**Kick-off: control unit for magnetically levitated turbomolecular pumps**

Our vacuum customers need one box that levitates the pump's rotor, drives its motor and keeps its base warm. It stands in room air in the service area, some metres from the pump. We plan 1,500 a year.

**Fit**
- It stands on a rack shelf in a three-unit space (IEC 60297, 133.35 mm high). Two units go side by side in a 450 mm opening.
- Depth is at most 600 mm without plugs. M4 screws hold it from under the shelf.
- One technician lifts it: at most 14 kg.

**Pump**
- Five position sensors; ten bearing coils of 9 ohm, 2 A each, with one coil of each of the five axes loaded at a time.
- Brushless motor for a nominal 100 V, with at least 800 W for run-up.
- A 500 W base heater and a water valve, both at mains voltage.
- If mains fails at full speed, the rotor must stay levitated until its backup bearings can take it.

**Cables, already fixed**
- Pump: 58-contact rack connector. Motor and heater: round bayonet, 8 and 26 contacts. Remote: 37-contact D-sub. Network: two RJ45.
- Mains: rectangular plug with three pins, earth and a retaining lug. It must not work loose.

**Supply and safety**
- 200 to 240 V, at most 2,400 VA. Either line may be live.
- Service staff must be able to block the mains switch in its off position.
- At most 0.1 ohm from mains earth to any outside panel.
- IP20. An M3 screw dropped on top must not fall in.

**Environment**
- 0 to 40 °C. The case is wiped with alcohol and must not shed particles.

This is a premium product: uptime comes before cost, but we do not pay for looks. We have machining, sheet-metal work, assembly and electrical test in house. Outside suppliers offer castings, mouldings, extrusions, circuit boards, cable sets, plating and painting.

**Design reasoning**

**What the pump demands at its worst**

1. **Power.** Five coils at their limit take 5 × 2² × 9 = 180 W. I allow 40 W for fans and logic. At 90% conversion these cost about 245 W, so an 800 W run-up needs about 1,045 W. I take two 48 V, 12.5 A mains converters: 2 × 48 × 12.5 = 1,200 W, which leaves about 955 W for the motor.

2. **A 96 V link from two converters in series.** This suits the motor and halves the current of a 48 V link. A 50 Hz isolating transformer of this rating weighs near 10 kg. With about 7 kg for everything else it would break the 14 kg limit.

3. **The rotor feeds its own bearings when mains fails.** A battery would do it too, but it ages in warm air and needs a charger and a replacement date. The spinning rotor already holds energy, so the motor bridge brakes it and holds up the link. The 28 V bearing converter accepts 14 to 160 V. For ordinary braking a seventh transistor switches two 68 ohm resistors in parallel across the link. At 110 V each takes 110²/68 = 178 W. Its 200 W rating holds only on a cool enough base, and the pair puts 356 W into a sink reckoned at 230 W below. How hot the sink gets, and so how long braking may last, must be worked out before release.

**Fitting five large connectors into half a rack**

4. **Power on the left, signals upright on the right.** Laid flat, the pump connector (93 mm) and remote connector (69.4 mm) would fill 162 of the body's 195 mm in one layer. Stood on end, they share a 45.5 mm strip. The control and bearing boards therefore stand on edge, 20 mm apart, on a galvanised steel frame that also screens them from the power side.

5. **The network board gets its own box at the rear.** It projects 34 mm to the rear, above the round sockets. Its address switches are reached from above.

**Getting the heat out**

6. **Forced air through a finned sink.** I estimate 230 W into the sink at full power. In still air, at about 7 W/m²K and a 45 K rise, that needs 230/(7 × 45) = 0.73 m² of fins. The space holds 0.36 m², so two 60 mm fans push air through it. A sheet guide with roof and cheeks leads the air down into the fins. Fans wear out, and uptime comes first. Screwed from behind, they could leave only through the space of the sink, after the power assembly. So four M3 screws from the front of the baffle hold each fan, in inserts in its corners, and the guide has two screws of its own in its flanged cheeks. With cover and front plate off, a fan lifts straight out past the sink.

7. **Sink section.** It is 138 × 37 × 304 mm in aluminium 6063-T6, with 19 channels of 4.75 × 29 mm. The fin pitch is 6.35 mm because the converters' screws are 50.8 mm apart, which is eight pitches. Their tapped holes then open into channels.

8. **Vents.** The front has 27 slots of 3 × 58 mm. Air leaves through 71 slots of 20 × 2 mm in the cover and 39 slots 2 mm high in the rear panel. An M3 screw cannot pass the 2 mm slots.

**A case that sheds nothing and earths itself**

9. **Bare 1 mm stainless 304.** Painted steel can chip and would need masking at every earth joint. The chassis is one long U with 11 mm rims turned inward. The fan baffle is 192 mm wide and the opening between the rims only 173 mm, so both rims are interrupted for 30 mm. The baffle goes down there and slides forward.

10. **A split rear wall.** The remote and pump sockets are soldered to boards, while the mains parts are wired. A separate signal panel lets the boards be finished with their sockets. Its pump window is open to the side, so that it slips off the bearing board.

11. **Earth.** Mains earth ends on an M4 stud in the floor. Toothed washers and M4 screws bond the cover, rear panel and signal panel. A fourth M4 screw serves the user.

12. **Front plate.** It is 3 mm aluminium, 210 mm wide, with its top 132.5 mm above the shelf. Two cover tabs hold the part that rises above the roof. Between their screws is a glued hot-surface sign, 110 × 10 mm.

**The mains corner**

13. **Two-pole 15 A breaker.** Either line may be live, so both open. The load is about 1,200/0.9 + 500 = 1,833 VA, and I rate the unit at 2,100 VA. That is 10.5 A at 200 V.

14. **Lock-out slide.** A 1.2 mm stainless tongue moves 10 mm into the path of the handle and is clamped by one screw. It steps out 2 mm to clear the breaker's 1.5 mm boss. A loose cap would do the same job but gets lost.

15. **Plug latch.** A sprung 0.5 mm stainless stirrup turns on the inlet's pegs and hooks behind the plug's lug. A screwed clamp would hold too, but needs a tool at every unplugging.

16. **Panel stay.** Pushing a round plug home presses on the middle of a 1 mm panel. A bracket beside the motor socket passes part of that force to the inner frame.

**How each family is made**

- Chassis, cover, panels, network box, frame and baffle: turret punch and press brake. No dedicated dies are needed at 1,500 a year. Threads are drawn collars, because 1 mm of sheet holds only two M3 pitches.
- Slide, latch, stay, air guide: laser cut and bent. Front plate: laser cut, drilled, tapped and deburred.
- Sink: extruded, sawn, faced, drilled and tapped. Facing gives the converters a flat seat.
- Overlay, insulators and thermal pad: cut from sheet, with plain outlines.
- Bought: converters, transistors, resistors, breaker, inlet, filter, sockets, fans, display, keys, hot-surface sign, clinch hardware and screws. Circuit boards and harnesses are made to our drawings.

**Order of assembly**

1. Press studs, nuts and standoffs into the sheet parts.
2. Lower baffle, fans and guide through the rim gap, slide them forward and screw them down. Fit the feet.
3. Build the power boards on the sink. Lower it, move it against the left wall and screw it from the side and below.
4. Fit the heater board. Slide in the frame with signal boards and signal panel from the rear.
5. Fit the loaded rear panel, its earth screws and the stay's frame screw, then the mains earth and the network box.
6. Plug in the display, fit the front plate, and plug and tie the harnesses.
7. Fit the cover and its earth screw; test.

**Check against the brief**

One change named below, a padlock for the mains switch, is still missing from the model that follows. It holds up the release.

- Half of a three-unit space: met, 210 mm wide and 132.5 mm high on its feet. Only 0.85 mm of height is left, so the shelf's own sheet must lie below the space.
- Depth: met. About 515 mm from the keys to the latch at its farthest swing.
- Shelf screws: met, by four M4 nuts in the floor.
- Mass: met. The unit is rated at 12 kg; the parts add up to an estimated 7.3 kg, to be weighed.
- Bearing coils: met for supply power, 180 W from a 28 × 10.7 = 300 W converter. Levitation with the five sensors is to be tested.
- Motor: met on paper, about 955 W; to be tested.
- Heater and valve: both switched from a separate board; to be tested.
- Mains failure: to be tested at full speed.
- Cables: met, with a matching socket for each.
- Supply: met for power, 2,100 VA; both ends of the voltage range are to be tested.
- Blocking the switch: missed. The slide guards only against a slip of the hand. It takes no padlock, so a screwdriver undoes it, even while someone works on the pump's heater. It must take one that keeps it shut; room for the shackle has to be found, as the network box stands only 25 mm from the handle.
- Plug retention: to be tested; I estimate 15 N on the lip to free it.
- Earth, 0.1 ohm: to be tested. The front plate and network box rely on ordinary screws.
- IP20: met. The widest vent is 3 mm, and the widest other opening, a slot low in the left wall, is 5 mm; a 12.5 mm ball must stay out.
- Dropped screw: to be tested. The 2 mm vents on top stop it, and the address switches fill their opening to gaps of 1.4 mm. Beside the cover, where the rims are interrupted, gaps of about 3.6 mm let an M3 shank in and stop only the head.
- 0 to 40 °C: to be tested, with a cold start at 0 °C. The sink should average about 68 °C, but I expect about 83 °C under the converters. This is probably the tightest margin, but the full-load limit in their data sheet has still to be set against it. The left wall, against the sink, gets nearly as hot and can burn whoever lifts the unit out. The hot-surface sign on the front plate says how long to let it cool first; that time is to be measured from full power at 40 °C before the sign is printed.
- Alcohol and shedding: met by the bare metal; the glued edges of overlay and sign are to be tested.
- Cost: not costed.

One trade-off remains. The fans' screws face forward, so a fan change takes off the front plate as well as the cover. The baffle's own way out still runs through the space of the sink, but the baffle doesn't wear.

design.py (build123d, millimetres) builds the pieces and their assembly, and ends with product, the parts list, where each made piece names the folder of its shop programs. Its other words: bodies: what moves as one, the first standing still; joins: how the copies of a body hold; joints: a tree, each at 0 in the pose drawn; holds_by: the pair that keeps a setting, or hand, or load; flexible: thin and springy; stops: copies that meet at the end of a range; order: each copy with the way it comes from, and how far; show: about six seconds of the product at work; set: formed after fitting; yearly: how many are made in a year; spec: the ratings, loads, sizes and flows of such a product; turn: leaves its place by turning; harnesses: wires and cables with their ends, holds and runs, cut to length. Part 1 of 2:

FILE: design.py
"""Control unit for a magnetically levitated turbomolecular pump. The socket side (rear) lies at y = 0."""
from build123d import *

# Case
T = 1                                       # sheet; every bend's inside radius is one thickness
MID, BEND = T / 2, 2 * T
RELIEF, RELIEF_DEPTH = 1.5, 3.5
WIDTH, LENGTH = 195, 470
BOTTOM, TOP = 10, 120
FLOOR, DECK = BOTTOM + T, TOP - T           # inner faces of floor and cover
FLANGE, EDGE = 11, 6                        # flange width, screw line
COLLAR_H = {3: 1.1, 4: 1.2}
CLEAR_D, CLINCH_D, SINK_D, SINK_HOLE = 3.6, 4.2, 6, 4.7
WASHERS = 1.2                               # captive washers, within a screw's length; one thickness for M3 and M4
GRIP = 0.04                                 # interference of pressed-in posts and blades
FEET = [(x, y) for x in (25, WIDTH - 25) for y in (70, 430)]
FOOT_D, FOOT_WEB = 20, 4
ANCHORS = [(x, y) for x in (20, WIDTH - 20) for y in (25, 463)]  # M4 nuts in the floor, which bolt the unit to its rack shelf
RIM_GAP = (368, 398)                        # the fan baffle goes in here
SIDE_SCREW_Y, SIDE_SCREW_Z = (150, 205, 260), 44
TONGUE_Y, TONGUE_TOP = (35, 59), 35         # seam low in the left wall
LEFT_FLANGE_Z, LEFT_FLANGE_W = (27, 95), 9
LEFT_WINDOWS = [(33, 43), (59, 71), (85, 96.5)]

# Cover
RIM_SCREWS = [(x, y) for x in (EDGE, WIDTH - EDGE) for y in (136, 343)]
REAR_TOP_SCREW, NET_TOP_SCREW, SIGNAL_TOP_SCREW = (49, EDGE), (143, EDGE), (173, EDGE)
ROOF_SCREWS = [(95, 98), (95, 222), (138, 222)]
COVER_SCREWS = RIM_SCREWS + ROOF_SCREWS + [REAR_TOP_SCREW, NET_TOP_SCREW, SIGNAL_TOP_SCREW]
VENT_W, TOP_VENT_L, TOP_VENT_PITCH = 2, 20, 3.3
TOP_VENTS = [(25 + 22.5 * bank, 117.5 - TOP_VENT_PITCH * row) for bank, rows in enumerate((32, 32, 7)) for row in range(rows)]
EARTH_TAB_X = (9, 21)
FRONT_TABS, FRONT_TAB_W = [(30, 127), (WIDTH - 30, 127)], 26

# Rear panel and signal panel, as (x, z)
SEAM, REAR_END, STEP_Z = 0.5, 149, 92.5
REAR_VENT_Z, REAR_VENT_PITCH, REAR_VENT_R = 64, 3.5, 0.6
OPEN_ROWS = [*range(11), 13, 14]
REAR_VENTS = [(14, 9, range(10)), (11, 15, range(10, 13)), (28.5, 15, OPEN_ROWS), (46, 15, OPEN_ROWS)]  # x, length, rows
LEFT_SCREWS, FLOOR_SCREW, TRAY_SCREW = [(5, 38), (5, 90)], (101, 16), (100.5, 88)
COVER_EARTH, USER_EARTH, FLOOR_EARTH, SIGNAL_EARTH = (14.5, 114), (100.5, 70), (41, 16), (178, 16)
BONDS = [COVER_EARTH, FLOOR_EARTH, SIGNAL_EARTH]  # on toothed washers
FLOOR_TAB_W, NUT_SHANK = 11, 5.4
POSTS, POST_AF, POST_L = [(12, 59), (105.5, 53), (143.5, 35), (143.5, 74), (143.5, 82)], 5, 8
LUG_POSTS, STAY_POSTS = POSTS[1:3], POSTS[3:]
MAINS_EARTH, STUD_L, NUT_H, LOCK_T, LUG_T = (22, 54), 12, 3.2, 0.6, 0.8  # M4 stud in the floor as (x, y); toothed washer and ring terminal
EARTH_LUG_Z = FLOOR + LOCK_T + NUT_H        # a first nut clamps the stud to the floor, a second the terminal
BREAKER, BREAKER_SIZE, BREAKER_HOLES = (72.5, 97), (32, 40, 42), (16, 32)
BOSS, BOSS_D, BOSS_H = (-8, 4), 14, 1.5     # from the breaker's middle
HANDLE_DEPTH, HANDLE_L, HANDLE_W, HANDLE_T, HANDLE_DRUM, THROW = 5, 15, 5.6, 4, 5.5, 60
HANDLE = (BREAKER[0] + BOSS[0], BREAKER[1] + BOSS[1])
SLIDE, SLIDE_W, SLIDE_SLOT, SLIDE_STEP, SLIDE_STROKE = (38.5, 104.7), 10.5, 3.3, 2, 10
SLIDE_T, SLIDE_EAR, SLIDE_JOG, SLIDE_TIP, SLIDE_EAR_H = 1.2, -14.5, (7.6, 9), 17.5, 7
SLIDE_TAB, SLIDE_TAB_W, SLIDE_TAB_L = 3, 3, 2.5  # guide tab, which runs in a slot of the panel
INLET, INLET_NOSE, INLET_BACK, INLET_FLANGE, INLET_HOLES = (22.3, 40), (24, 19, 14.5), (21, 17, 12), 3, 27
INLET_PIN_PITCH, PIN_D, BLADE, PIN_ROOT, PEG_D, PEG_OUT = 7, 2, (2.8, 1), 8, 3.8, 6.5
INLET_PINS, INLET_BLADES = [(k * INLET_PIN_PITCH, 1) for k in (-1, 0, 1)], [(k * INLET_PIN_PITCH / 2, -7.5) for k in (-1, 1)]
PLUG_LUG = (16, 1.8)                        # on top of the mains plug, which is as high as the inlet: back face from the mouth, height
LATCH_T, LATCH_W, LATCH_WEB, LATCH_DROP, LATCH_EYE, LATCH_LIP_W = 0.5, 26, 12, (8.5, 23), 3.3, 10
LATCH_TILT, LATCH_RANGE = 7, [-21.5, 132.5]  # it hangs tilted toward the panel; it is raised for the plug, then pressed down on it
MOTOR, HEATER = (123.5, 74), (123.5, 35.5)  # round bayonet sockets X4 and X5
ROUND_FLANGE, ROUND_FLANGE_T, ROUND_HOLES, ROUND_D, ROUND_BORE, ROUND_BACK = 31, 2, 25, 26, 22.5, 12
MOTOR_OUT, HEATER_OUT = 13.5, 17
MOTOR_PINS = [(0, 6), (-3.5, 2), (3.5, 2), (-6, -2), (0, -2), (6, -2), (-2.5, -6), (2.5, -6)]
HEATER_PINS = [(-3, 6.5), (3, 6.5)] + [(3 * (k - (n - 1) / 2), 2.8 - 2.6 * row) for row, n in enumerate((6, 5, 6, 5, 2)) for k in range(n)]
REMOTE, REMOTE_POSTS, REMOTE_WINDOW = (157, 49.5), 63.5, (10.5, 57)  # X7: IEC 60807-3 D-sub, 37 sockets
REMOTE_NOSE, REMOTE_BORE = (55.7, 7.9), (54.9, 7.1)  # to the sharp corners: 54.8 x 7.9 outside
PUMP, PUMP_SIZE, PUMP_HOLES, PUMP_PITCH, PUMP_SEAT = (182.5, 69.5), (16, 93, 12), 87, 3.8, 4  # X1: rack socket
PUMP_TAILS = (78, 18)                       # length and depth of the block of angled tails
FILTER, FILTER_SIZE, FILTER_HOLES, FILTER_POST, INSULATOR_T = (71, 38.5), (46, 34, 26), 60, (6.3, 8), 4

# Network module
NET_X, NET_OUT, NET_BOTTOM, NET_LIP = (93, 162), 34, 93, 12
TRAY_Z, TRAY_TAB_W, TRAY_TAB_END = NET_BOTTOM + T, 12, 83.5
LIP_SCREWS = [(101, -26.5), (114, -26.5)]
JACK_X, JACK_SIZE = (127.5, 149.5), (16, 13.3, 15.5)  # IEC 60603-7 jacks, eight contacts
LAMP_X, LAMP_Z, SERVICE = (97.3, 103, 108.7), 106.5, (114.4, 108)
DIP, DIP_PITCH, DIP_SIZE, DIP_WINDOW = (115, -5), 2.54, (6.7, 3), (33, 9.5)
NODE_DIP, SUBNET_DIP = (DIP[0] - 2.5 * DIP_PITCH, 7), (DIP[0] + 4 * DIP_PITCH, 4)  # x, ways

# Front plate
FRONT_W, FRONT_TOP, FRONT_T = 210, 132.5, 3  # standing on its feet, the unit fills half of a three-unit IEC 60297 rack space
FRONT_SCREWS = [(x, z) for x in (EDGE, WIDTH - EDGE) for z in (34, 100)]
FRONT_FLANGE_Z = (28, 106)
FRONT_VENTS, FRONT_VENT = [(WIDTH / 2 + 6 * k, 46) for k in range(-13, 14)], (3, 58)
KEYS, KEY_H, KEY_HOLE = [(28 + 16 * k, z) for z in (107, 91) for k in range(4)], 13, 10
FRONT_LAMPS, LAMP_HOLE = [(87.5, 107), (87.5, 91)], 5.5
LCD, LCD_SIZE = (132, 99), (75, 27, 9.5)
OVERLAY, OVERLAY_T = (171, 42), 0.25
SIGN, SIGN_SIZE = (WIDTH / 2, 126), (110, 10)  # hot-surface sign, above the overlay and between the tab screws

# Heat sink and what it cools
SINK_W, SINK_H, SINK_BASE, SINK_Y, FIN_T, FIN_PITCH = 138, 37, 8, (100, 404), 1.6, 6.35
SINK_X, SINK_TOP = T + SINK_W / 2, FLOOR + SINK_H
CHANNEL_X = [SINK_X + k * FIN_PITCH for k in range(-9, 10)]
GAP_X = CHANNEL_X[::2]                      # tapped holes open between the fins
LEG_SCREWS, LEG_THREAD = [(135.5, y) for y in (115, 255, 395)], 9
BRICK_H, FULL_BRICK, FULL_HOLES, HALF_BRICK, HALF_HOLES = 12.7, (61, 116.8), (50.8, 106.7), (61, 57.9), (50.8, 48.3)
BRICK_BODY, BRICK_BOSS, RISER_H, PIN_PLAY = 11.2, 7, 3, 0.3  # risers under the boards leave 4.5 over the converters for the tails of leaded parts
FULL_PINS = [(10 * k, -43, 1) for k in range(-2, 3)] + [(x, 52, d) for x, d in ((-16, 2), (-6, 1), (0, 1), (6, 1), (16, 2))]  # x, y, diameter
HALF_PINS = [(x, -24.1, 1) for x in (-17.8, -7.6, 7.6, 17.8)] + [(x, 24.1, d) for x, d in ((17.8, 2), (7.6, 1), (0, 1), (-7.6, 1), (-17.8, 2))]
MAINS_BRICKS, BEARING_BRICK = [(GAP_X[2], 184), (GAP_X[7], 184)], (GAP_X[2], 316)
PHASE_Y, LEG_REACH, LEG_PITCH, LEG_HOLE, DEVICE_H, PAD_T = (296, 320, 344), 18, 5.45, 1.6, 5, 0.5
DIODE = (GAP_X[5], 272, 90)                 # TO-247 devices: screw x, y and turn
TRANSISTORS = [(GAP_X[5], y, 90) for y in PHASE_Y] + [(GAP_X[9], y, -90) for y in (*PHASE_Y, 365)]
DEVICE_SCREWS = [d[:2] for d in (DIODE, *TRANSISTORS)]
RESISTORS, RESISTOR_SIZE, RESISTOR_FOOT, RESISTOR_HOLES = [(SINK_X + k * FIN_PITCH, 390) for k in (-2.5, 6.5)], (38, 25, 12), 2, 30  # SOT-227
RESISTOR_SCREWS = [(x + k * RESISTOR_HOLES / 2, y) for x, y in RESISTORS for k in (-1, 1)]
SINK_SENSOR, CUT_OUT, PROBE_L = (GAP_X[8], 120), (CHANNEL_X[11], 398), 17  # screws of the thermistor at the hot end and of the brake's cut-out
SENSOR_SIZE, CUT_OUT_SIZE = (5, 4), (8, 5)

# Fans and inner frame
FANS, FAN_W, FAN_T, FAN_HOLES, FAN_BORE = [(43, 47), (103.5, 47)], 60, 25, 50, 57
FAN_INSERT = 5                              # threaded length in the fans' corners, on the baffle's side
BAFFLE_Y, BAFFLE_X, BAFFLE_SCREWS, GROMMET, GROMMET_D = 443, (T + SEAM, WIDTH - T - SEAM), [(40, 451), (155, 451)], (170, 99), 16
GUIDE_X, GUIDE_Z = (FANS[0][0] - FAN_W / 2 - 1, FANS[1][0] + FAN_W / 2 + 1), 67
GUIDE_EARS, GUIDE_SCREWS = (GUIDE_X[0] - 10, GUIDE_X[1] + 10), [(GUIDE_X[0] - EDGE, 40), (GUIDE_X[1] + EDGE, 40)]
FRAME_X, FRAME_Y, ROOF_Y, ROOF_END = 143, (62, 262), (90, 230), 88
FRAME_SCREWS = [(157, y) for y in (80, 162, 244)]
BRIDGES = [(y, 106) for y in (76, 160, 244)]  # for cable ties, as (y, z)
MAINS_MOUNT, WALL_MOUNTS, MOUNT_SIZE = (52, 54), [(290, 88), (350, 104)], (19, 19, 5)  # tie mounts on the left and right walls, as (y, z)
STAY_X, STAY_Z, STAY_SHOULDER, STAY_SCREW = 136, (70, 92), 30, (70, 86.5)


def grid(centre, dx, dy):
    """Screw places: the corners of a rectangle, or the ends of a line if one side is 0."""
    return sorted({(centre[0] + i * dx / 2, centre[1] + j * dy / 2) for i in (-1, 1) for j in (-1, 1)})


BREAKER_SCREWS, INLET_SCREWS = grid(BREAKER, *BREAKER_HOLES), grid(INLET, 0, INLET_HOLES)
SOCKET_SCREWS = grid(MOTOR, ROUND_HOLES, ROUND_HOLES) + grid(HEATER, ROUND_HOLES, ROUND_HOLES)
FILTER_SCREWS, PUMP_SCREWS, JACK_POSTS = grid(FILTER, FILTER_HOLES, 0), grid(PUMP, 0, PUMP_HOLES), grid(REMOTE, 0, REMOTE_POSTS)
FAN_SCREWS = [p for fan in FANS for p in grid(fan, FAN_HOLES, FAN_HOLES)]

# Boards: the plane of each underside, and screws in that plane
PCB, PCB_HOLE, ACCESS_D, STANDOFF, STACK, NET_STANDOFF, DISPLAY_STANDOFF = 1.6, 3.4, 7, 6, 20, 18, 10
POWER_PLANE = Plane.XY.offset(SINK_TOP + BRICK_H + RISER_H)
HEATER_PLANE = Plane.XY.offset(BOTTOM + DISPLAY_STANDOFF)
CONTROL_PLANE = Plane.YZ.offset(FRAME_X + STANDOFF)
BEARING_PLANE = CONTROL_PLANE.offset(PCB + STACK)
CONTROL_TOP, BEARING_TOP = CONTROL_PLANE.origin.X + PCB, BEARING_PLANE.origin.X + PCB
NET_FACE = TRAY_Z + NET_STANDOFF            # the network board's parts hang down from here
NET_PLANE = Plane((0, 0, NET_FACE + PCB), (1, 0, 0), (0, 0, -1))
DISPLAY_PLANE = Plane((WIDTH, LENGTH + FRONT_T - DISPLAY_STANDOFF - PCB, 0), (-1, 0, 0), (0, 1, 0))
SUPPLY_SPACERS = [(GAP_X[1], 105), (GAP_X[9], 105)]
DRIVE_SPACERS = [(GAP_X[0], 253), (GAP_X[4], 253), (GAP_X[9], 272), (GAP_X[5], 368)]
MAINS_BRICK_SCREWS, BEARING_BRICK_SCREWS = [p for brick in MAINS_BRICKS for p in grid(brick, *FULL_HOLES)], grid(BEARING_BRICK, *HALF_HOLES)
SUPPLY_SCREWS, DRIVE_SCREWS = SUPPLY_SPACERS + MAINS_BRICK_SCREWS, DRIVE_SPACERS + BEARING_BRICK_SCREWS
SPACERS, BRICK_SCREWS = SUPPLY_SPACERS + DRIVE_SPACERS, MAINS_BRICK_SCREWS + BEARING_BRICK_SCREWS
SEAT_SCREWS = SPACERS + BRICK_SCREWS + DEVICE_SCREWS + RESISTOR_SCREWS + [SINK_SENSOR, CUT_OUT]
HEATER_SCREWS = grid((87, 71), 94, 42)
STACK_SCREWS = [(y, z) for y in (70, 148, 225) for z in (28, 108)]
CONTROL_SCREWS = [(254, 22), (254, 108)]
NET_SCREWS = [(100, -14), (137, -5), (155, -12)]
DISPLAY_SCREWS = grid((WIDTH / 2, 98.5), 158, 26) + [(68, 99)]

# Nets between the boards, from pin 1 on
AXES, COILS, RIBBON_Z = 5, 10, 68
DRIVE_LINK = "+12V GND TACHO1 TACHO2 CS SCK MOSI MISO GND BRAKE PWM_W PWM_V PWM_U ENABLE RUNNING".split()
HEATER_LINK = "T_BASE GND VALVE_ON HEAT_ON +12V TMS_ON GND T_SINK".split()
DISPLAY_LINK = "+3V3 GND SDA SCL".split()
NETWORK_LINK = DISPLAY_LINK + ["TX", "RX", "DE"]
BEARING_RIBBON = [*"CARRIER_B CARRIER_A +5V HALL_U HALL_V HALL_W T_MOTOR GND".split(), *[f"SENSOR{n}" for n in range(AXES)],
                  *"PICKUP HALF GND GND GND".split(), *[f"PWM{n}" for n in reversed(range(COILS))], "GND",
                  *[f"I_COIL{n}" for n in reversed(range(COILS))], "GND"]

ABOVE = (Align.CENTER, Align.CENTER, Align.MIN)
BELOW = (Align.CENTER, Align.CENTER, Align.MAX)
CUT = Mode.SUBTRACT


def places(way, level, points):
    """Places on the plane x, y or z = level, their z pointing along way; points give the other two coordinates."""
    turn = {"+z": (0, 0, 0), "-z": (180, 0, 0), "-y": (90, 0, 0), "+y": (-90, 0, 0), "+x": (0, 90, 0), "-x": (0, -90, 0)}[way]
    k = "xyz".index(way[1])
    return [Location((*p[:k], level, *p[k:]), turn) for p in points]


def rear(point, out=0):
    """A place on the rear face: x to the right, y up, z outward."""
    return places("-y", -out, [point])[0]


def about(middle, size):
    return middle - size / 2, middle + size / 2


def block(xs, ys, zs, mode=Mode.ADD):
    with Locations((xs[0], ys[0], zs[0])):
        Box(xs[1] - xs[0], ys[1] - ys[0], zs[1] - zs[0], align=Align.MIN, mode=mode)


def slab(size, radius, zs, mode=Mode.ADD):
    with BuildSketch(Plane.XY.offset(zs[0])) as outline:
        RectangleRounded(size[0], size[1], radius)
    extrude(outline.sketch, zs[1] - zs[0], mode=mode)


def fold(axis, span, path, t=T):
    """Bent sheet over a span along an axis; path is its middle line in the other two coordinates."""
    plane = {"x": Plane.YZ.offset(span[0]), "y": Plane.XZ.offset(-span[1]), "z": Plane.XY.offset(span[0])}[axis]
    with BuildSketch(plane) as section:
        for side in (Side.LEFT, Side.RIGHT):
            with BuildLine():
                Polyline(*path)
                offset(amount=t / 2, side=side, kind=Kind.INTERSECTION)
            make_face()
        for before, corner in zip(path, path[1:-1]):
            for k, radius in ((1, 2 * t), (0, t)):
                fillet(section.vertices().sort_by_distance(Vector(corner))[:k + 1].sort_by_distance(Vector(before))[k], radius)
    extrude(section.sketch, span[1] - span[0], dir=plane.z_dir)


def holes(at, d, depth=T):
    with Locations(at):
        Cylinder(d / 2, depth, align=BELOW, mode=CUT)


def windows(at, size, depth=T):
    with Locations(at):
        Box(size[0], size[1], depth, align=BELOW, mode=CUT)


def countersinks(at):
    holes(at, SINK_HOLE)
    with Locations(at):
        Cone(SINK_HOLE / 2, SINK_D / 2, (SINK_D - SINK_HOLE) / 2, align=BELOW, mode=CUT)


def collars(at, thread=3):
    """Drawn and tapped collars."""
    with Locations(at):
        Cylinder((thread + T) / 2, COLLAR_H[thread], align=ABOVE)
        Cylinder(thread / 2, 2 * COLLAR_H[thread], mode=CUT)


# ---- Sheet metal

def make_chassis():
    low, high, start = BOTTOM + MID, DECK - MID, T + RELIEF_DEPTH
    with BuildPart() as p:
        fold("y", (T, LENGTH), [(FLANGE, high), (MID, high), (MID, low), (WIDTH - MID, low), (WIDTH - MID, high), (WIDTH - FLANGE, high)])
        # flange for the rear panel, relieved along its bend
        block((0, T), (T, start), (LEFT_FLANGE_Z[0] - RELIEF, LEFT_FLANGE_Z[1] + RELIEF), CUT)
        fold("z", LEFT_FLANGE_Z, [(MID, start), (MID, T + MID), (LEFT_FLANGE_W, T + MID)])
        for zs in LEFT_WINDOWS:
            block((0, BEND), (T, start), zs, CUT)
        # floor tabs
        for x, z in (FLOOR_EARTH, FLOOR_SCREW, SIGNAL_EARTH):
            block(about(x, FLOOR_TAB_W + 2 * RELIEF), (T, start), (BOTTOM, FLOOR), CUT)
            fold("x", about(x, FLOOR_TAB_W), [(start, low), (T + MID, low), (T + MID, BOTTOM + FLANGE)])
        # flanges for the front plate
        for wall, tip in ((MID, FLANGE), (WIDTH - MID, WIDTH - FLANGE)):
            block(about(wall, T), (LENGTH - RELIEF_DEPTH, LENGTH), (FRONT_FLANGE_Z[0] - RELIEF, FRONT_FLANGE_Z[1] + RELIEF), CUT)
            fold("z", FRONT_FLANGE_Z, [(wall, LENGTH - RELIEF_DEPTH), (wall, LENGTH - MID), (tip, LENGTH - MID)])
        # top rims: room for the cover's earth tab and the signal panel, reliefs beside the screws
        block((EARTH_TAB_X[0] - 1, FLANGE), (T, start), (DECK - T, DECK), CUT)
        block((WIDTH - FLANGE, WIDTH), (T, FLANGE + 1), (DECK - RELIEF_DEPTH, DECK), CUT)
        for x, y in RIM_SCREWS:
            block((0, BEND) if x == EDGE else (WIDTH - BEND, WIDTH), about(y, 8), (DECK - RELIEF_DEPTH, DECK), CUT)
        block((0, WIDTH), RIM_GAP, (DECK - RELIEF_DEPTH, DECK), CUT)
        # seam in the left wall
        block((0, T), TONGUE_Y, (TONGUE_TOP - 5, TONGUE_TOP), CUT)
        for y in (TONGUE_Y[0], TONGUE_Y[1] - RELIEF):
            block((0, T), (y, y + RELIEF), (BOTTOM + EDGE, TONGUE_TOP), CUT)
        collars(places("-z", DECK - T, RIM_SCREWS) + places("+y", 2 * T, LEFT_SCREWS + [FLOOR_SCREW]) + places("-y", LENGTH - T, FRONT_SCREWS))
        collars(places("+y", 2 * T, [FLOOR_EARTH, SIGNAL_EARTH]) + places("+z", FLOOR, FEET), 4)
        countersinks(places("-x", 0, [(y, SIDE_SCREW_Z) for y in SIDE_SCREW_Y]))
        holes(places("+z", FLOOR, LEG_SCREWS + FRAME_SCREWS + BAFFLE_SCREWS), CLEAR_D)
        holes(places("+z", FLOOR, HEATER_SCREWS), CLINCH_D)
        holes(places("+z", FLOOR, [MAINS_EARTH]), 4)
        holes(places("+z", FLOOR, ANCHORS), NUT_SHANK)
    return p.part


def make_cover():
    level, start = DECK + MID, T + RELIEF_DEPTH
    with BuildPart() as p:
        block((BEND, WIDTH - BEND), (0, LENGTH - SEAM), (DECK, TOP))
        # earth tab, bent down behind the rear panel
        block((EARTH_TAB_X[0] - RELIEF, EARTH_TAB_X[1] + RELIEF), (0, start), (DECK, TOP), CUT)
        fold("x", EARTH_TAB_X, [(start, level), (T + MID, level), (T + MID, TOP - FLANGE)])
        # tabs up the back of the front plate
        for x, z in FRONT_TABS:
            block(about(x, FRONT_TAB_W + 2 * RELIEF), (LENGTH - RELIEF_DEPTH, LENGTH), (DECK, TOP), CUT)
            fold("x", about(x, FRONT_TAB_W), [(LENGTH - RELIEF_DEPTH, level), (LENGTH - MID, level), (LENGTH - MID, FRONT_TOP - SEAM)])
        windows(places("+z", TOP, TOP_VENTS), (TOP_VENT_L, VENT_W))
        countersinks(places("+z", TOP, COVER_SCREWS))
        collars(places("+y", 2 * T, [COVER_EARTH]), 4)
        holes(places("+y", LENGTH, FRONT_TABS), CLEAR_D)
    return p.part


def panel_blank(xs, tall_xs, screw):
    """A rear sheet, stepped round the network module, with a flange under the cover."""
    block(xs, (0, T), (BOTTOM, STEP_Z))
    fold("x", tall_xs, [(MID, STEP_Z), (MID, DECK - MID), (FLANGE, DECK - MID)])
    block(about(screw[0], 10), (0, BEND), (DECK - BEND - MID, DECK), CUT)
    collars(places("-z", DECK - T, [screw]))


def make_rear_panel():
    with BuildPart() as p:
        panel_blank((0, REAR_END), (EARTH_TAB_X[1] + RELIEF, NET_X[0] - SEAM), REAR_TOP_SCREW)
        block((0, EARTH_TAB_X[1]), (0, T), (STEP_Z, DECK))
        block((0, EARTH_TAB_X[1] + RELIEF), (0, T), (STEP_Z, DECK - RELIEF_DEPTH))
        windows(rear(INLET), (INLET_BACK[0] + 1, INLET_BACK[1] + 1))
        windows(rear((TRAY_SCREW[0], TRAY_TAB_END - 1.5)), (TRAY_TAB_W, 3))
        holes(rear(HANDLE), BOSS_D + 0.5)
        holes([rear(MOTOR), rear(HEATER)], ROUND_BORE + 1.5)
        holes(places("-y", 0, BREAKER_SCREWS), CLEAR_D)
        holes([rear(COVER_EARTH), rear(FLOOR_EARTH)], 4.5)
        holes(places("-y", 0, FILTER_SCREWS), FILTER_POST[0])
        with BuildSketch(Plane.XZ):
            with Locations(POSTS):
                RegularPolygon(POST_AF / 2, 6, major_radius=False)
            for x, length, rows in REAR_VENTS:
                with Locations([(x, REAR_VENT_Z + row * REAR_VENT_PITCH) for row in rows]):
                    RectangleRounded(length, VENT_W, REAR_VENT_R)
            with Locations((SLIDE[0] + SLIDE_TAB, SLIDE[1])):
                Rectangle(SLIDE_STROKE + 2 * SLIDE_T, SLIDE_SLOT, align=(Align.MIN, Align.CENTER))
        extrude(amount=-T, mode=CUT)
        countersinks(places("-y", 0, LEFT_SCREWS + [FLOOR_SCREW]))
        collars(places("+y", T, SOCKET_SCREWS + INLET_SCREWS + [SLIDE, TRAY_SCREW]))
        holes(rear(USER_EARTH), NUT_SHANK)
    return p.part


def make_signal_panel():
    with BuildPart() as p:
        panel_blank((REAR_END + SEAM, WIDTH), (NET_X[1] + SEAM, WIDTH), SIGNAL_TOP_SCREW)
        windows(rear(REMOTE), REMOTE_WINDOW)
        # open to the side, so that the panel comes off the finished bearing board
        block((BEARING_TOP - SEAM, WIDTH), (0, T), about(PUMP[1], PUMP_TAILS[0] + 1), CUT)
        holes(places("-y", 0, JACK_POSTS), 3.2)
        holes(rear(SIGNAL_EARTH), 4.5)
        collars(places("+y", T, PUMP_SCREWS))
    return p.part


def make_network_case():
    (left, right), level, face = NET_X, DECK - MID, MID - NET_OUT
    with BuildPart() as p:
        # the sides reach in over the panels' edges, which take a knock from above
        fold("y", (BEND - NET_OUT, RELIEF_DEPTH), [(left + MID, NET_BOTTOM), (left + MID, level), (right - MID, level), (right - MID, NET_BOTTOM)])
        fold("x", (left + BEND, right - BEND), [(FLANGE, level), (face, level), (face, NET_BOTTOM + MID), (NET_LIP - NET_OUT, NET_BOTTOM + MID)])
        # face and sides run on to close the corners
        upright = (NET_BOTTOM + BEND, DECK - BEND)
        block(NET_X, about(face, T), upright)
        for x in (left, right - T):
            block((x, x + T), (T + 0.2 - NET_OUT, 0), (NET_BOTTOM, upright[1] - RELIEF))
        windows([rear((x, NET_FACE - JACK_SIZE[1] / 2), NET_OUT) for x in JACK_X], (JACK_SIZE[0] + 1, JACK_SIZE[1] + 0.7))
        holes([rear((x, LAMP_Z), NET_OUT) for x in LAMP_X], CLEAR_D)
        holes(rear(SERVICE, NET_OUT), 2.5)
        windows(places("+z", DECK, [DIP]), DIP_WINDOW)
        collars(places("-z", DECK - T, [NET_TOP_SCREW]))
        countersinks(places("-z", NET_BOTTOM, LIP_SCREWS))
    return p.part


def make_network_tray():
    with BuildPart() as p:
        block((NET_X[0] + T + SEAM, NET_X[1] - T - SEAM), (BEND + SEAM - NET_OUT, -RELIEF_DEPTH), (TRAY_Z, TRAY_Z + T))
        # the tab lies on the rear panel, not in a recess of it
        fold("x", about(TRAY_SCREW[0], TRAY_TAB_W), [(-RELIEF_DEPTH, TRAY_Z + MID), (-MID, TRAY_Z + MID), (-MID, TRAY_TAB_END)])
        block((NET_SCREWS[1][0] - 8, NET_X[1] - T - SEAM), (-RELIEF_DEPTH, BEND), (TRAY_Z, TRAY_Z + T))
        countersinks(rear(TRAY_SCREW, T))
        collars(places("+z", TRAY_Z + T, LIP_SCREWS))
        holes(places("+z", TRAY_Z + T, NET_SCREWS), CLINCH_D)
    return p.part


def make_inner_frame():  # screens the signal boards from the power side
    wall = FRAME_X + MID
    with BuildPart() as p:
        fold("y", FRAME_Y, [(FRAME_SCREWS[0][0] + EDGE, FLOOR + MID), (wall, FLOOR + MID), (wall, DECK - RELIEF_DEPTH)])
        fold("y", ROOF_Y, [(wall, DECK - RELIEF_DEPTH), (wall, DECK - MID), (ROOF_END, DECK - MID)])
        collars(places("-z", DECK - T, ROOF_SCREWS) + places("+z", FLOOR + T, FRAME_SCREWS) + places("+x", FRAME_X + T, [STAY_SCREW]))
        holes(places("-x", FRAME_X, STACK_SCREWS + CONTROL_SCREWS), CLINCH_D)
        windows(places("-x", FRAME_X, [p for bridge in BRIDGES for p in grid(bridge, 0, 6)]), (VENT_W, 5))
    return p.part


def make_fan_baffle():  # from wall to wall, so that little warm air returns to the fans
    with BuildPart() as p:
        wall, low = BAFFLE_Y + MID, FLOOR + RELIEF_DEPTH
        fold("x", (FLANGE + BEND, WIDTH - FLANGE - BEND), [(wall, low), (wall, FLOOR + MID), (BAFFLE_SCREWS[0][1] + EDGE, FLOOR + MID)])
        block(BAFFLE_X, about(wall, T), (low, DECK - RELIEF_DEPTH))
        block((FLANGE + SEAM, WIDTH - FLANGE - SEAM), about(wall, T), (low, DECK - SEAM))
        holes(places("-y", BAFFLE_Y, FANS), FAN_BORE)
        holes(places("-y", BAFFLE_Y, [GROMMET]), GROMMET_D)
        holes(places("+y", BAFFLE_Y + T, FAN_SCREWS), CLEAR_D)
        collars(places("+y", BAFFLE_Y + T, GUIDE_SCREWS) + places("+z", FLOOR + T, BAFFLE_SCREWS))
    return p.part


def make_air_guide():  # roof and cheeks shut the fans' air in and lead it down into the fins
    # it stands clear of the fans and has its own screws, so that they lift out past it
    face, end, (left, right), neck = BAFFLE_Y - FAN_T - SEAM - MID, SINK_Y[1] + MID, GUIDE_X, GUIDE_Z - BEND
    with BuildPart() as p:
        fold("x", (left + BEND, right - BEND), [(face, GUIDE_Z + FLANGE), (face, GUIDE_Z), (end, GUIDE_Z), (end, SINK_TOP + SEAM)])
        fold("y", (end + BEND, face - BEND), [(left, neck), (left, GUIDE_Z), (right, GUIDE_Z), (right, neck)])
        for x, tip in zip(GUIDE_X, GUIDE_EARS):
            fold("z", (FLOOR + SEAM, neck), [(x, end), (x, BAFFLE_Y - MID), (tip, BAFFLE_Y - MID)])
        holes(places("-y", BAFFLE_Y - T, GUIDE_SCREWS), CLEAR_D)
    return p.part


def make_panel_stay():  # carries the push and pull of the round plugs to the inner frame
    leg, foot = STAY_X + MID, POST_L + MID
    with BuildPart() as p:
        fold("z", STAY_Z, [(STAY_POSTS[0][0] + 4, foot), (leg, foot), (leg, STAY_SHOULDER)])
        block(about(leg, T), (STAY_SHOULDER, STAY_SCREW[0] + EDGE), about(STAY_SCREW[1], FLANGE))
        holes(places("-y", POST_L, STAY_POSTS), CLEAR_D)
        holes(places("-x", STAY_X, [STAY_SCREW]), CLEAR_D)
    return p.part


def make_lockout_slide():  # shut, its tongue lies in the handle's path; screw and guide tab keep it from turning
    mid, leg, root = SLIDE_T / 2, SLIDE_TAB + SLIDE_T / 2, SLIDE_TAB + 2 * SLIDE_T
    with BuildPart() as p:
        fold("y", about(0, SLIDE_W), [(SLIDE_EAR, SLIDE_EAR_H), (SLIDE_EAR, mid), (SLIDE_JOG[0], mid),
                                      (SLIDE_JOG[1], mid + SLIDE_STEP), (SLIDE_TIP, mid + SLIDE_STEP)], SLIDE_T)
        block((SLIDE_EAR - mid, root), about(0, SLIDE_SLOT), (0, SLIDE_EAR_H - 2.5), CUT)
        block((1, root), about(0, SLIDE_TAB_W + 2), (0, SLIDE_T), CUT)
        fold("y", about(0, SLIDE_TAB_W), [(root + mid, mid), (leg, mid), (leg, -SLIDE_TAB_L)], SLIDE_T)
    return p.part


def make_inlet_latch(spread=0):
    """spread: how many degrees the cheeks stand open before they are closed over the pegs."""
    cheek, (near, far), rim = (LATCH_W + LATCH_T) / 2, LATCH_DROP, LATCH_WEB - 4
    hook, tip = INLET_NOSE[2] - PEG_OUT + PLUG_LUG[0] + LATCH_T / 2, INLET_NOSE[1] / 2 + PLUG_LUG[1] - 3.4
    left, right = (Plane(Location((k * cheek, 0, LATCH_WEB), (0, -k * spread, 0)) * Pos(Z=-LATCH_WEB) * Plane.YZ.location) for k in (-1, 1))
    x, _, z = right.from_local_coords((0, rim))
    with BuildPart() as p:
        fold("y", (-far, -near), [(-x, z), (-cheek, LATCH_WEB), (cheek, LATCH_WEB), (x, z)], LATCH_T)
        with BuildSketch(left, right):
            Circle(LATCH_EYE)
            Polygon((-1, -3), (2, 2.5), (-4, rim), (-near, rim + 1), (-far, rim), align=None)
            Circle(PEG_D / 2 + 0.1, mode=CUT)
        extrude(amount=LATCH_T / 2, both=True)
        # the hook springs 0.3 past the edge of the plug's lug, and a pull on the plug draws it further shut; the thumb lip is its lead-in
        lip = Vector(-hook, tip) + Vector(0, 8.5).rotate(Axis.Z, 30)
        fold("x", about(0, LATCH_LIP_W), [(-far, LATCH_WEB), (-hook, LATCH_WEB), (-hook, tip), (lip.X, lip.Y)], LATCH_T)
        for side in about(0, LATCH_LIP_W):
            fillet(p.edges().sort_by_distance((side, lip.X, lip.Y))[0], 2)
    return p.part


def make_front_plate():
    face = LENGTH + FRONT_T
    with BuildPart() as p:
        block(about(WIDTH / 2, FRONT_W), (LENGTH, face), (BOTTOM, FRONT_TOP))
        fillet(p.edges().filter_by(Axis.Y), 1.5)
        windows(places("+y", face, FRONT_VENTS), FRONT_VENT, FRONT_T)
        windows(places("+y", face, [LCD]), (LCD_SIZE[0] + 1, LCD_SIZE[1] + 1), FRONT_T)
        for points, d in ((KEYS, KEY_HOLE), (FRONT_LAMPS, LAMP_HOLE), (FRONT_SCREWS, CLEAR_D), (DISPLAY_SCREWS, CLINCH_D), (FRONT_TABS, 3)):
            holes(places("+y", face, points), d, FRONT_T)
    return p.part


def make_overlay():  # the keys stand out through it
    face = LENGTH + FRONT_T + OVERLAY_T
    with BuildPart() as p:
        block(about(WIDTH / 2, OVERLAY[0]), (face - OVERLAY_T, face), about(LCD[1], OVERLAY[1]))
        windows(places("+y", face, [LCD]), (LCD_SIZE[0] - 6, LCD_SIZE[1] - 6))
        fillet(p.edges().filter_by(Axis.Y), 2)
        holes(places("+y", face, KEYS), KEY_HOLE)
        holes(places("+y", face, FRONT_LAMPS), CLEAR_D)
    return p.part


# ---- Cooling

def make_heat_sink():
    gap, fin_h = FIN_PITCH - FIN_T, SINK_H - SINK_BASE
    with BuildPart() as p:
        with BuildSketch(Plane.XZ.offset(-SINK_Y[1])) as section:
            with Locations((SINK_X, FLOOR + SINK_H / 2)):
                RectangleRounded(SINK_W, SINK_H, 1.5)
            with Locations([(x, FLOOR + fin_h / 2) for x in CHANNEL_X]):
                Rectangle(gap, fin_h, mode=CUT)
            fins = section.vertices().filter_by_position(Axis.X, GAP_X[0] - gap + 2, GAP_X[-1] + gap - 2)
            fillet(fins, 0.7)
        extrude(amount=SINK_Y[1] - SINK_Y[0])
        holes(places("+z", SINK_TOP, SEAT_SCREWS), 3, SINK_BASE)
        holes(places("-z", FLOOR, LEG_SCREWS) + places("-x", T, [(y, SIDE_SCREW_Z) for y in SIDE_SCREW_Y]), 3, LEG_THREAD)
    return p.part


def make_thermal_pad():
    with BuildPart() as p:
        block((GAP_X[5] - 7, GAP_X[9] + 9), (DIODE[1] - 11, TRANSISTORS[-1][1] + 11), (0, PAD_T))
        fillet(p.edges().filter_by(Axis.Z), 2)
        holes(places("+z", PAD_T, DEVICE_SCREWS), 3.2)
        holes(places("+z", PAD_T, DRIVE_SPACERS[2:]), ACCESS_D)
    return p.part


def make_converter_insulator():  # between a mains converter and the live joints over it
    with BuildPart() as p:
        block(about(0, FULL_BRICK[0]), (-FULL_BRICK[1] / 2, 30), (0, OVERLAY_T))
        windows(places("+z", OVERLAY_T, grid((0, 0), *FULL_BRICK)), (19, 19))
        holes(places("+z", OVERLAY_T, [pin[:2] for pin in FULL_PINS]), CLEAR_D)
    return p.part


# ---- Bare boards

def board(xs, ys, screws, access=()):
    with BuildPart() as p:
        block(xs, ys, (0, PCB))
        for point in (*screws, *access):
            holes(Pos(*point, PCB), ACCESS_D if point in access else PCB_HOLE, PCB)
    return p.part


def pin_holes(bricks, pins):
    for dx, dy, d in pins:
        holes([Pos(x + dx, y + dy, PCB) for x, y in bricks], d + PIN_PLAY, PCB)


def make_supply_board():
    with BuildPart() as p:
        add(board((4, 137), (SINK_Y[0], 244), SUPPLY_SCREWS))
        pin_holes(MAINS_BRICKS, FULL_PINS)
    return p.part


def make_drive_board():
    with BuildPart() as p:
        add(board((4, 137), (248, 375), DRIVE_SCREWS, DEVICE_SCREWS))
        pin_holes([BEARING_BRICK], HALF_PINS)
        for x, y, turn in (DIODE, *TRANSISTORS):
            legs = (-1, 1) if y == DIODE[1] else (-1, 0, 1)
            holes([Location((x, y, PCB), turn) * Pos(k * LEG_PITCH, -LEG_REACH) for k in legs], LEG_HOLE, PCB)
    return p.part


def make_heater_board():
    return board((35, 139), (45, 97), HEATER_SCREWS)


def make_control_board():
    return board((2.5, 290), (14, 113), STACK_SCREWS + CONTROL_SCREWS)


def make_bearing_board():
    return board((4, 230), (23, 113), STACK_SCREWS)


def make_display_board():
    return board(about(WIDTH / 2, 167), (81, 116), [(WIDTH - x, z) for x, z in DISPLAY_SCREWS])


def make_network_board():
    with BuildPart() as p:
        add(board((NET_X[0] + T + SEAM, NET_X[1] - T - SEAM), (-16, NET_OUT - BEND), [(x, -y) for x, y in NET_SCREWS]))
        block((FRAME_X, NET_X[1]), (-16, 0), (0, PCB), CUT)  # clears the control board
        fillet(p.edges().filter_by(Axis.Z).sort_by_distance((FRAME_X, 0, 0))[0], 1)
    return p.part


# ---- Bought parts on the rear face: origin on that face, z outward

def make_breaker():
    pivot = Pos(*BOSS, -HANDLE_DEPTH)
    with BuildPart() as p:
        slab(BREAKER_SIZE, 1, (-T - BREAKER_SIZE[2], -T))
        with Locations((*BOSS, -T)):
            Cylinder(BOSS_D / 2, T + BOSS_H, align=ABOVE)
        with Locations(pivot):
            Cylinder(HANDLE_DRUM + 0.1, HANDLE_W + 0.2, rotation=(0, 90, 0), mode=CUT)
            Cylinder(1.55, HANDLE_W + 4.2, rotation=(0, 90, 0), mode=CUT)
        with Locations([pivot * Rot(X=k * THROW / 2) for k in (-1, 0, 1)]):
            Box(HANDLE_W + 0.2, HANDLE_T, HANDLE_L, align=ABOVE, mode=CUT)
        holes(places("+z", -T, grid((0, 0), *BREAKER_HOLES)), 3, 7)
    return p.part


def make_breaker_handle():
    with BuildPart() as p:
        Cylinder(HANDLE_DRUM, HANDLE_W, rotation=(0, 90, 0))
        Cylinder(1.5, HANDLE_W + 4, rotation=(0, 90, 0))
        Box(HANDLE_W, HANDLE_T, HANDLE_L, align=ABOVE)
        with Locations(Location((0, 0, HANDLE_L), (0, 90, 0))):
            Cylinder(2.8, 7)
            Hole(1.2)
    return p.part


def make_inlet():  # X2: rectangular power inlet, three pins and earth
    w, h, out = INLET_NOSE
    with BuildPart() as p:
        with BuildSketch() as flange:
            Polygon((14, -10.5), (14, 10.5), (0, 19), (-14, 10.5), (-14, -10.5), (0, -19))
            fillet(flange.vertices(), 4)
        extrude(amount=INLET_FLANGE)
        slab(INLET_NOSE, 2, (0, out))
        slab(INLET_BACK, 2, (-INLET_BACK[2], 0))
        with Locations(Location((0, 0, PEG_OUT), (0, 90, 0))):
            Cylinder(PEG_D / 2, LATCH_W + 2.5)
            Cylinder(LATCH_EYE - 0.3, LATCH_W)
        slab((w - 4, h - 4.5), 0.5, (1, out), CUT)
        windows(places("+z", out, grid((0, 0), INLET_PIN_PITCH, h - 4.5)), (3, 1.5), out - 1)  # keyways
        holes(places("+z", 1, INLET_PINS), PIN_D, PIN_ROOT)
        windows(places("+z", 1, INLET_BLADES), BLADE, PIN_ROOT)
        holes(places("+z", INLET_FLANGE, grid((0, 0), 0, INLET_HOLES)), 3.4, INLET_FLANGE)
    return p.part


def make_inlet_pin():
    with BuildPart() as p:
        Cylinder(PIN_D / 2, 11, align=ABOVE)
        Cylinder(PIN_D / 2, PIN_ROOT, align=BELOW)
        fillet(p.edges().sort_by(Axis.Z)[-1], 0.8)
    return p.part


def make_inlet_blade():
    with BuildPart() as p:
        block(about(0, BLADE[0]), about(0, BLADE[1] + GRIP), (-PIN_ROOT, 12))
    return p.part


def round_shell(out):
    with BuildPart() as p:
        slab((ROUND_FLANGE, ROUND_FLANGE), 3, (0, ROUND_FLANGE_T))
        Cylinder(ROUND_D / 2, out, align=ABOVE)
        chamfer(p.edges().sort_by(Axis.Z)[-1], 0.4)
        holes(Pos(Z=out), ROUND_BORE, out)
        windows([Rot(Z=a) * Pos(0, ROUND_BORE / 2, out) for a in (0, 105, 140, 220, 260)], (2, 1.6), out - 3)  # keyways
        with Locations([Rot(Z=a) * Location((0, ROUND_D / 2, out - 5), (90, 0, 0)) for a in (60, 180, 300)]):
            Cylinder(0.9, 2)  # bayonet pegs
        holes(places("+z", ROUND_FLANGE_T, grid((0, 0), ROUND_HOLES, ROUND_HOLES)), 3.4, ROUND_FLANGE_T)
    return p.part


def round_insert(out, pins, d):
    with BuildPart() as p:
        with Locations((0, 0, -ROUND_BACK)):
            Cylinder(ROUND_BORE / 2, ROUND_BACK + 3, align=ABOVE)
        Cylinder(ROUND_BORE / 2 - 1.3, out - 1, align=ABOVE)
        holes(places("+z", out - 1, pins), d, 7)
    return p.part


def make_motor_shell():
    return round_shell(MOTOR_OUT)


def make_motor_insert():
    return round_insert(MOTOR_OUT, MOTOR_PINS, 2.4)


def make_heater_shell():
    return round_shell(HEATER_OUT)


def make_heater_insert():
    return round_insert(HEATER_OUT, HEATER_PINS, 1.5)


def d_nose(length, width, zs, mode=Mode.ADD):
    with BuildSketch(Plane.XY.offset(zs[0])) as outline:
        Trapezoid(length, width, 80, rotation=-90)
        fillet(outline.vertices(), 2.4)
    extrude(outline.sketch, zs[1] - zs[0], mode=mode)


def make_remote_shell():
    with BuildPart() as p:
        slab((12.5, 69.4), 1, (-2 * T, -T))
        d_nose(*REMOTE_NOSE, (-T, 4.8))
        d_nose(*REMOTE_BORE, (-2 * T, 4.8), CUT)
        with Locations(places("+z", -T, grid((0, 0), 0, REMOTE_POSTS))):
            Cylinder(2.7, 5, align=BELOW)
            Hole(1.5)
    return p.part


def make_remote_insert():
    with BuildPart() as p:
        d_nose(*REMOTE_BORE, (-2 * T, 5))
        block((CONTROL_TOP - REMOTE[0], 5), about(0, 56), (-14, -2 * T))
        holes(places("+z", 5, [(x, 2.77 * (k - (n - 1) / 2)) for x, n in ((-1.42, 19), (1.42, 18)) for k in range(n)]), 1.4, 5)
    return p.part


def make_pump_socket():
    w, h, out = PUMP_SIZE
    contacts = [Location((x, PUMP_PITCH * (k - 9.5), out), (0, 0, a)) for x, a in ((-5.3, 50), (5.3, -50)) for k in range(20)]
    contacts += [Location((0, PUMP_PITCH * (k - 8), out), (0, 0, 90 if k in (0, 17) else 0)) for k in range(18)]
    with BuildPart() as p:
        slab(PUMP_SIZE, 1.5, (T, out))
        block((BEARING_TOP - PUMP[0], w / 2 - 1), about(0, PUMP_TAILS[0]), (-PUMP_TAILS[1], T))
        windows(places("+z", out, grid((0, 0), 0, PUMP_HOLES)), (7, 7), out - PUMP_SEAT)
        holes(places("+z", PUMP_SEAT, grid((0, 0), 0, PUMP_HOLES)), 3.4, PUMP_SEAT)
        holes(contacts, 2, 6)
        windows(contacts, (4, 0.9), 6)
    return p.part


def make_pump_guard():
    w, h, out = PUMP_SIZE
    with BuildPart() as p:
        Box(w + 3, h - 8, out - 0.5, align=ABOVE)
        block(about(0, w + 3), (0, 15), (4, out), CUT)  # takes the plug's catch
        fillet(p.edges().filter_by(Axis.X).group_by(Axis.Z)[-1], 2)
        Box(w, h, out, align=ABOVE, mode=CUT)
        slab((w + 6, h), 2, (0, T))
        block((BEARING_TOP - PUMP[0], w / 2 - 1), about(0, PUMP_TAILS[0]), (0, T), CUT)
        holes(places("+z", T, grid((0, 0), 0, PUMP_HOLES)), 3.4)
    return p.part


def make_filter():  # origin on its posts
    with BuildPart() as p:
        slab((FILTER_HOLES + 10, 10), 4, (-T, 0))
        slab(FILTER_SIZE, 3, (-FILTER_SIZE[2], 0))
        holes(places("+z", 0, grid((0, 0), FILTER_HOLES, 0)), CLEAR_D)
    return p.part


def make_filter_terminals():  # insulator that carries the filter's four tabs
    with BuildPart() as p:
        slab((FILTER_SIZE[0] - 2, FILTER_SIZE[1] - 2), 2, (-FILTER_SIZE[2] - INSULATOR_T, -FILTER_SIZE[2]))
    return p.part


def make_jack():
    w, h, depth = JACK_SIZE
    with BuildPart() as p:
        Box(w, h, depth, align=BELOW)
        for width, low in ((11.9, -2.2), (6.3, -4), (4.1, -5.6)):
            block(about(0, width), (low, 4.8), (-13, 0), CUT)
    return p.part


def make_lamp():
    with BuildPart() as p:
        block(about(0, 4.6), (-2.3, NET_FACE - LAMP_Z), (-8.5, -BEND))
        Cylinder(1.5, BEND, align=BELOW)
        Sphere(1.5)
    return p.part


def make_address_switch(ways):
    with BuildPart() as p:
        Box(ways * DIP_PITCH + 1.5, *DIP_SIZE, align=ABOVE)
        with Locations((0, 0, DIP_SIZE[1])), GridLocations(DIP_PITCH, 0, ways, 1):
            Box(1.6, 3.6, 1.6, mode=CUT)
            with Locations((0, -0.9)):
                Box(1.3, 1.4, 1.6)
    return p.part


# ---- Bought parts inside

def brick(size, pattern, pins):
    """The board's risers stand on its four bosses; the pins are drawn as far as the board."""
    with BuildPart() as p:
        slab(size, 2, (0, BRICK_BODY))
        with Locations(grid((0, 0), *pattern)):
            Cylinder(BRICK_BOSS / 2, BRICK_H, align=ABOVE)
        for x, y, d in pins:
            with Locations((x, y, BRICK_H + RISER_H)):
                Cylinder(d / 2, BRICK_H, align=BELOW)
                Cone(d / 2, d / 2 + 0.8, 0.8, align=BELOW)  # solder
        holes(places("+z", BRICK_H, grid((0, 0), *pattern)), 3.4, BRICK_H)
    return p.part


def make_mains_converter():
    return brick(FULL_BRICK, FULL_HOLES, FULL_PINS)


def make_bearing_converter():
    return brick(HALF_BRICK, HALF_HOLES, HALF_PINS)

def to247(legs):
    """Lies on its back, legs bent up to the board."""
    with BuildPart() as p:
        block(about(0, 15.9), (-14.8, 6.1), (0, DEVICE_H))
        Hole(1.8)
        for k in legs:
            block(about(k * LEG_PITCH, 1.2), (-LEG_REACH, -14), (2.2, 2.8))
            block(about(k * LEG_PITCH, 2.2), about(-LEG_REACH, 0.6), (2.2, BRICK_H + RISER_H - PAD_T))
            block(about(k * LEG_PITCH, 1.4), about(-LEG_REACH, 0.6), (2.2, BRICK_H + RISER_H + PCB))
    return p.part


def make_transistor():
    return to247((-1, 0, 1))


def make_diode():
    return to247((-1, 1))


def make_brake_resistor():
    with BuildPart() as p:
        Box(RESISTOR_HOLES - 8, *RESISTOR_SIZE[1:], align=ABOVE)
        slab(RESISTOR_SIZE, 2, (0, RESISTOR_FOOT))
        holes(places("+z", RESISTOR_FOOT, grid((0, 0), RESISTOR_HOLES, 0)), 4.2, RESISTOR_FOOT)
    return p.part


def make_probe(size):
    """A thermistor or cut-out on a tab that takes one screw."""
    with BuildPart() as p:
        slab((7, 10), 2, (0, LUG_T))
        block(about(0, size[0]), (-PROBE_L, -4), (0, size[1]))
        Hole(CLEAR_D / 2)
    return p.part


def make_tie_mount():
    with BuildPart() as p:
        slab(MOUNT_SIZE, 2, (0, 2))
        slab((8, 8), 1, (0, MOUNT_SIZE[2]))
        for size in ((8, 4), (4, 8)):
            windows(Pos(Z=3.5), size, 1.5)
    return p.part


def make_key():
    with BuildPart() as p:
        Box(6, 6, 3.5, align=ABOVE)
        Cylinder(1.75, KEY_H, align=ABOVE)
        with Locations((0, 0, KEY_H)):
            Cylinder(KEY_HOLE / 2 - SEAM, 7, align=BELOW)
    return p.part


def make_fan():
    with BuildPart() as p:
        slab((FAN_W, FAN_W), 4, (0, FAN_T))
        holes(Pos(Z=FAN_T), FAN_BORE, FAN_T)
        holes(places("+z", FAN_T, grid((0, 0), FAN_HOLES, FAN_HOLES)), CLEAR_D, FAN_T - FAN_INSERT)
        holes(places("+z", FAN_INSERT, grid((0, 0), FAN_HOLES, FAN_HOLES)), 3, FAN_INSERT)
        with Locations((0, 0, FAN_T)):
            Cylinder(13, FAN_T - 2, align=BELOW)
            Box(FAN_W, 3, 2, align=BELOW)
            Box(3, FAN_W, 2, align=BELOW)
        with Locations((0, 0, 11)), PolarLocations(19, 7):
            Box(16, 1, 16, rotation=(40, 0, 0))
    return p.part


def make_display():
    with BuildPart() as p:
        Box(*LCD_SIZE, align=ABOVE)
    return p.part


def make_hot_sign():
    with BuildPart() as p:
        slab(SIGN_SIZE, 1, (0, OVERLAY_T))
    return p.part


def make_grommet():
    with BuildPart() as p:
        Cylinder(GROMMET_D / 2 + 2, T + 4)
        Cylinder(GROMMET_D / 2 + 2, T, mode=CUT)
        Cylinder(GROMMET_D / 2, T)
        Hole(GROMMET_D / 2 - 1.5)
    return p.part


def make_foot():
    with BuildPart() as p:
        Cone(FOOT_D / 2 - 1.5, FOOT_D / 2, BOTTOM, align=ABOVE)
        Cylinder(5, BOTTOM - FOOT_WEB, align=ABOVE, mode=CUT)
        Hole(2.1)
    return p.part


# ---- Fasteners

def cross_recess(top, span, depth):
    for plane in (Plane.XZ, Plane.YZ):
        with BuildSketch(plane) as wing:
            Polygon((-span / 2, top), (-0.5, top - depth), (0.5, top - depth), (span / 2, top), align=None)
        extrude(wing.sketch, span / 9, both=True, mode=CUT)


def make_sems_screw(d, length):
    """Pan head over a captive spring washer and plain washer."""
    with BuildPart() as p:
        Cylinder(d / 2, length - WASHERS, align=BELOW)
        Cylinder(d, 0.5, align=ABOVE)
        Cylinder(0.85 * d, WASHERS, align=ABOVE)
        with Locations((0, 0, WASHERS)):
            Cylinder(0.9 * d, 0.7 * d, align=ABOVE)
        fillet(p.edges().sort_by(Axis.Z)[-1], 0.35 * d)
        cross_recess(WASHERS + 0.7 * d, d, d / 2)
    return p.part


def make_flat_screw(length):
    """M3 with an undercut countersunk head, for thin sheet."""
    with BuildPart() as p:
        Cylinder(1.5, length, align=BELOW)
        Cone(SINK_HOLE / 2, SINK_D / 2, (SINK_D - SINK_HOLE) / 2, align=BELOW)
        cross_recess(0, 3, 1.5)
    return p.part


def make_lock_washer(d):
    """Toothed outside, drawn pressed flat."""
    with BuildPart() as p:
        Cylinder(1.1 * d, LOCK_T, align=ABOVE)
        Hole(d / 2 + 0.1)
        with PolarLocations(1.1 * d, 12):
            Box(d / 2, 0.4, LOCK_T, align=ABOVE, mode=CUT)
    return p.part


def hexagon(af, length):
    with BuildSketch() as section:
        RegularPolygon(af / 2, 6, major_radius=False)
    extrude(section.sketch, length)
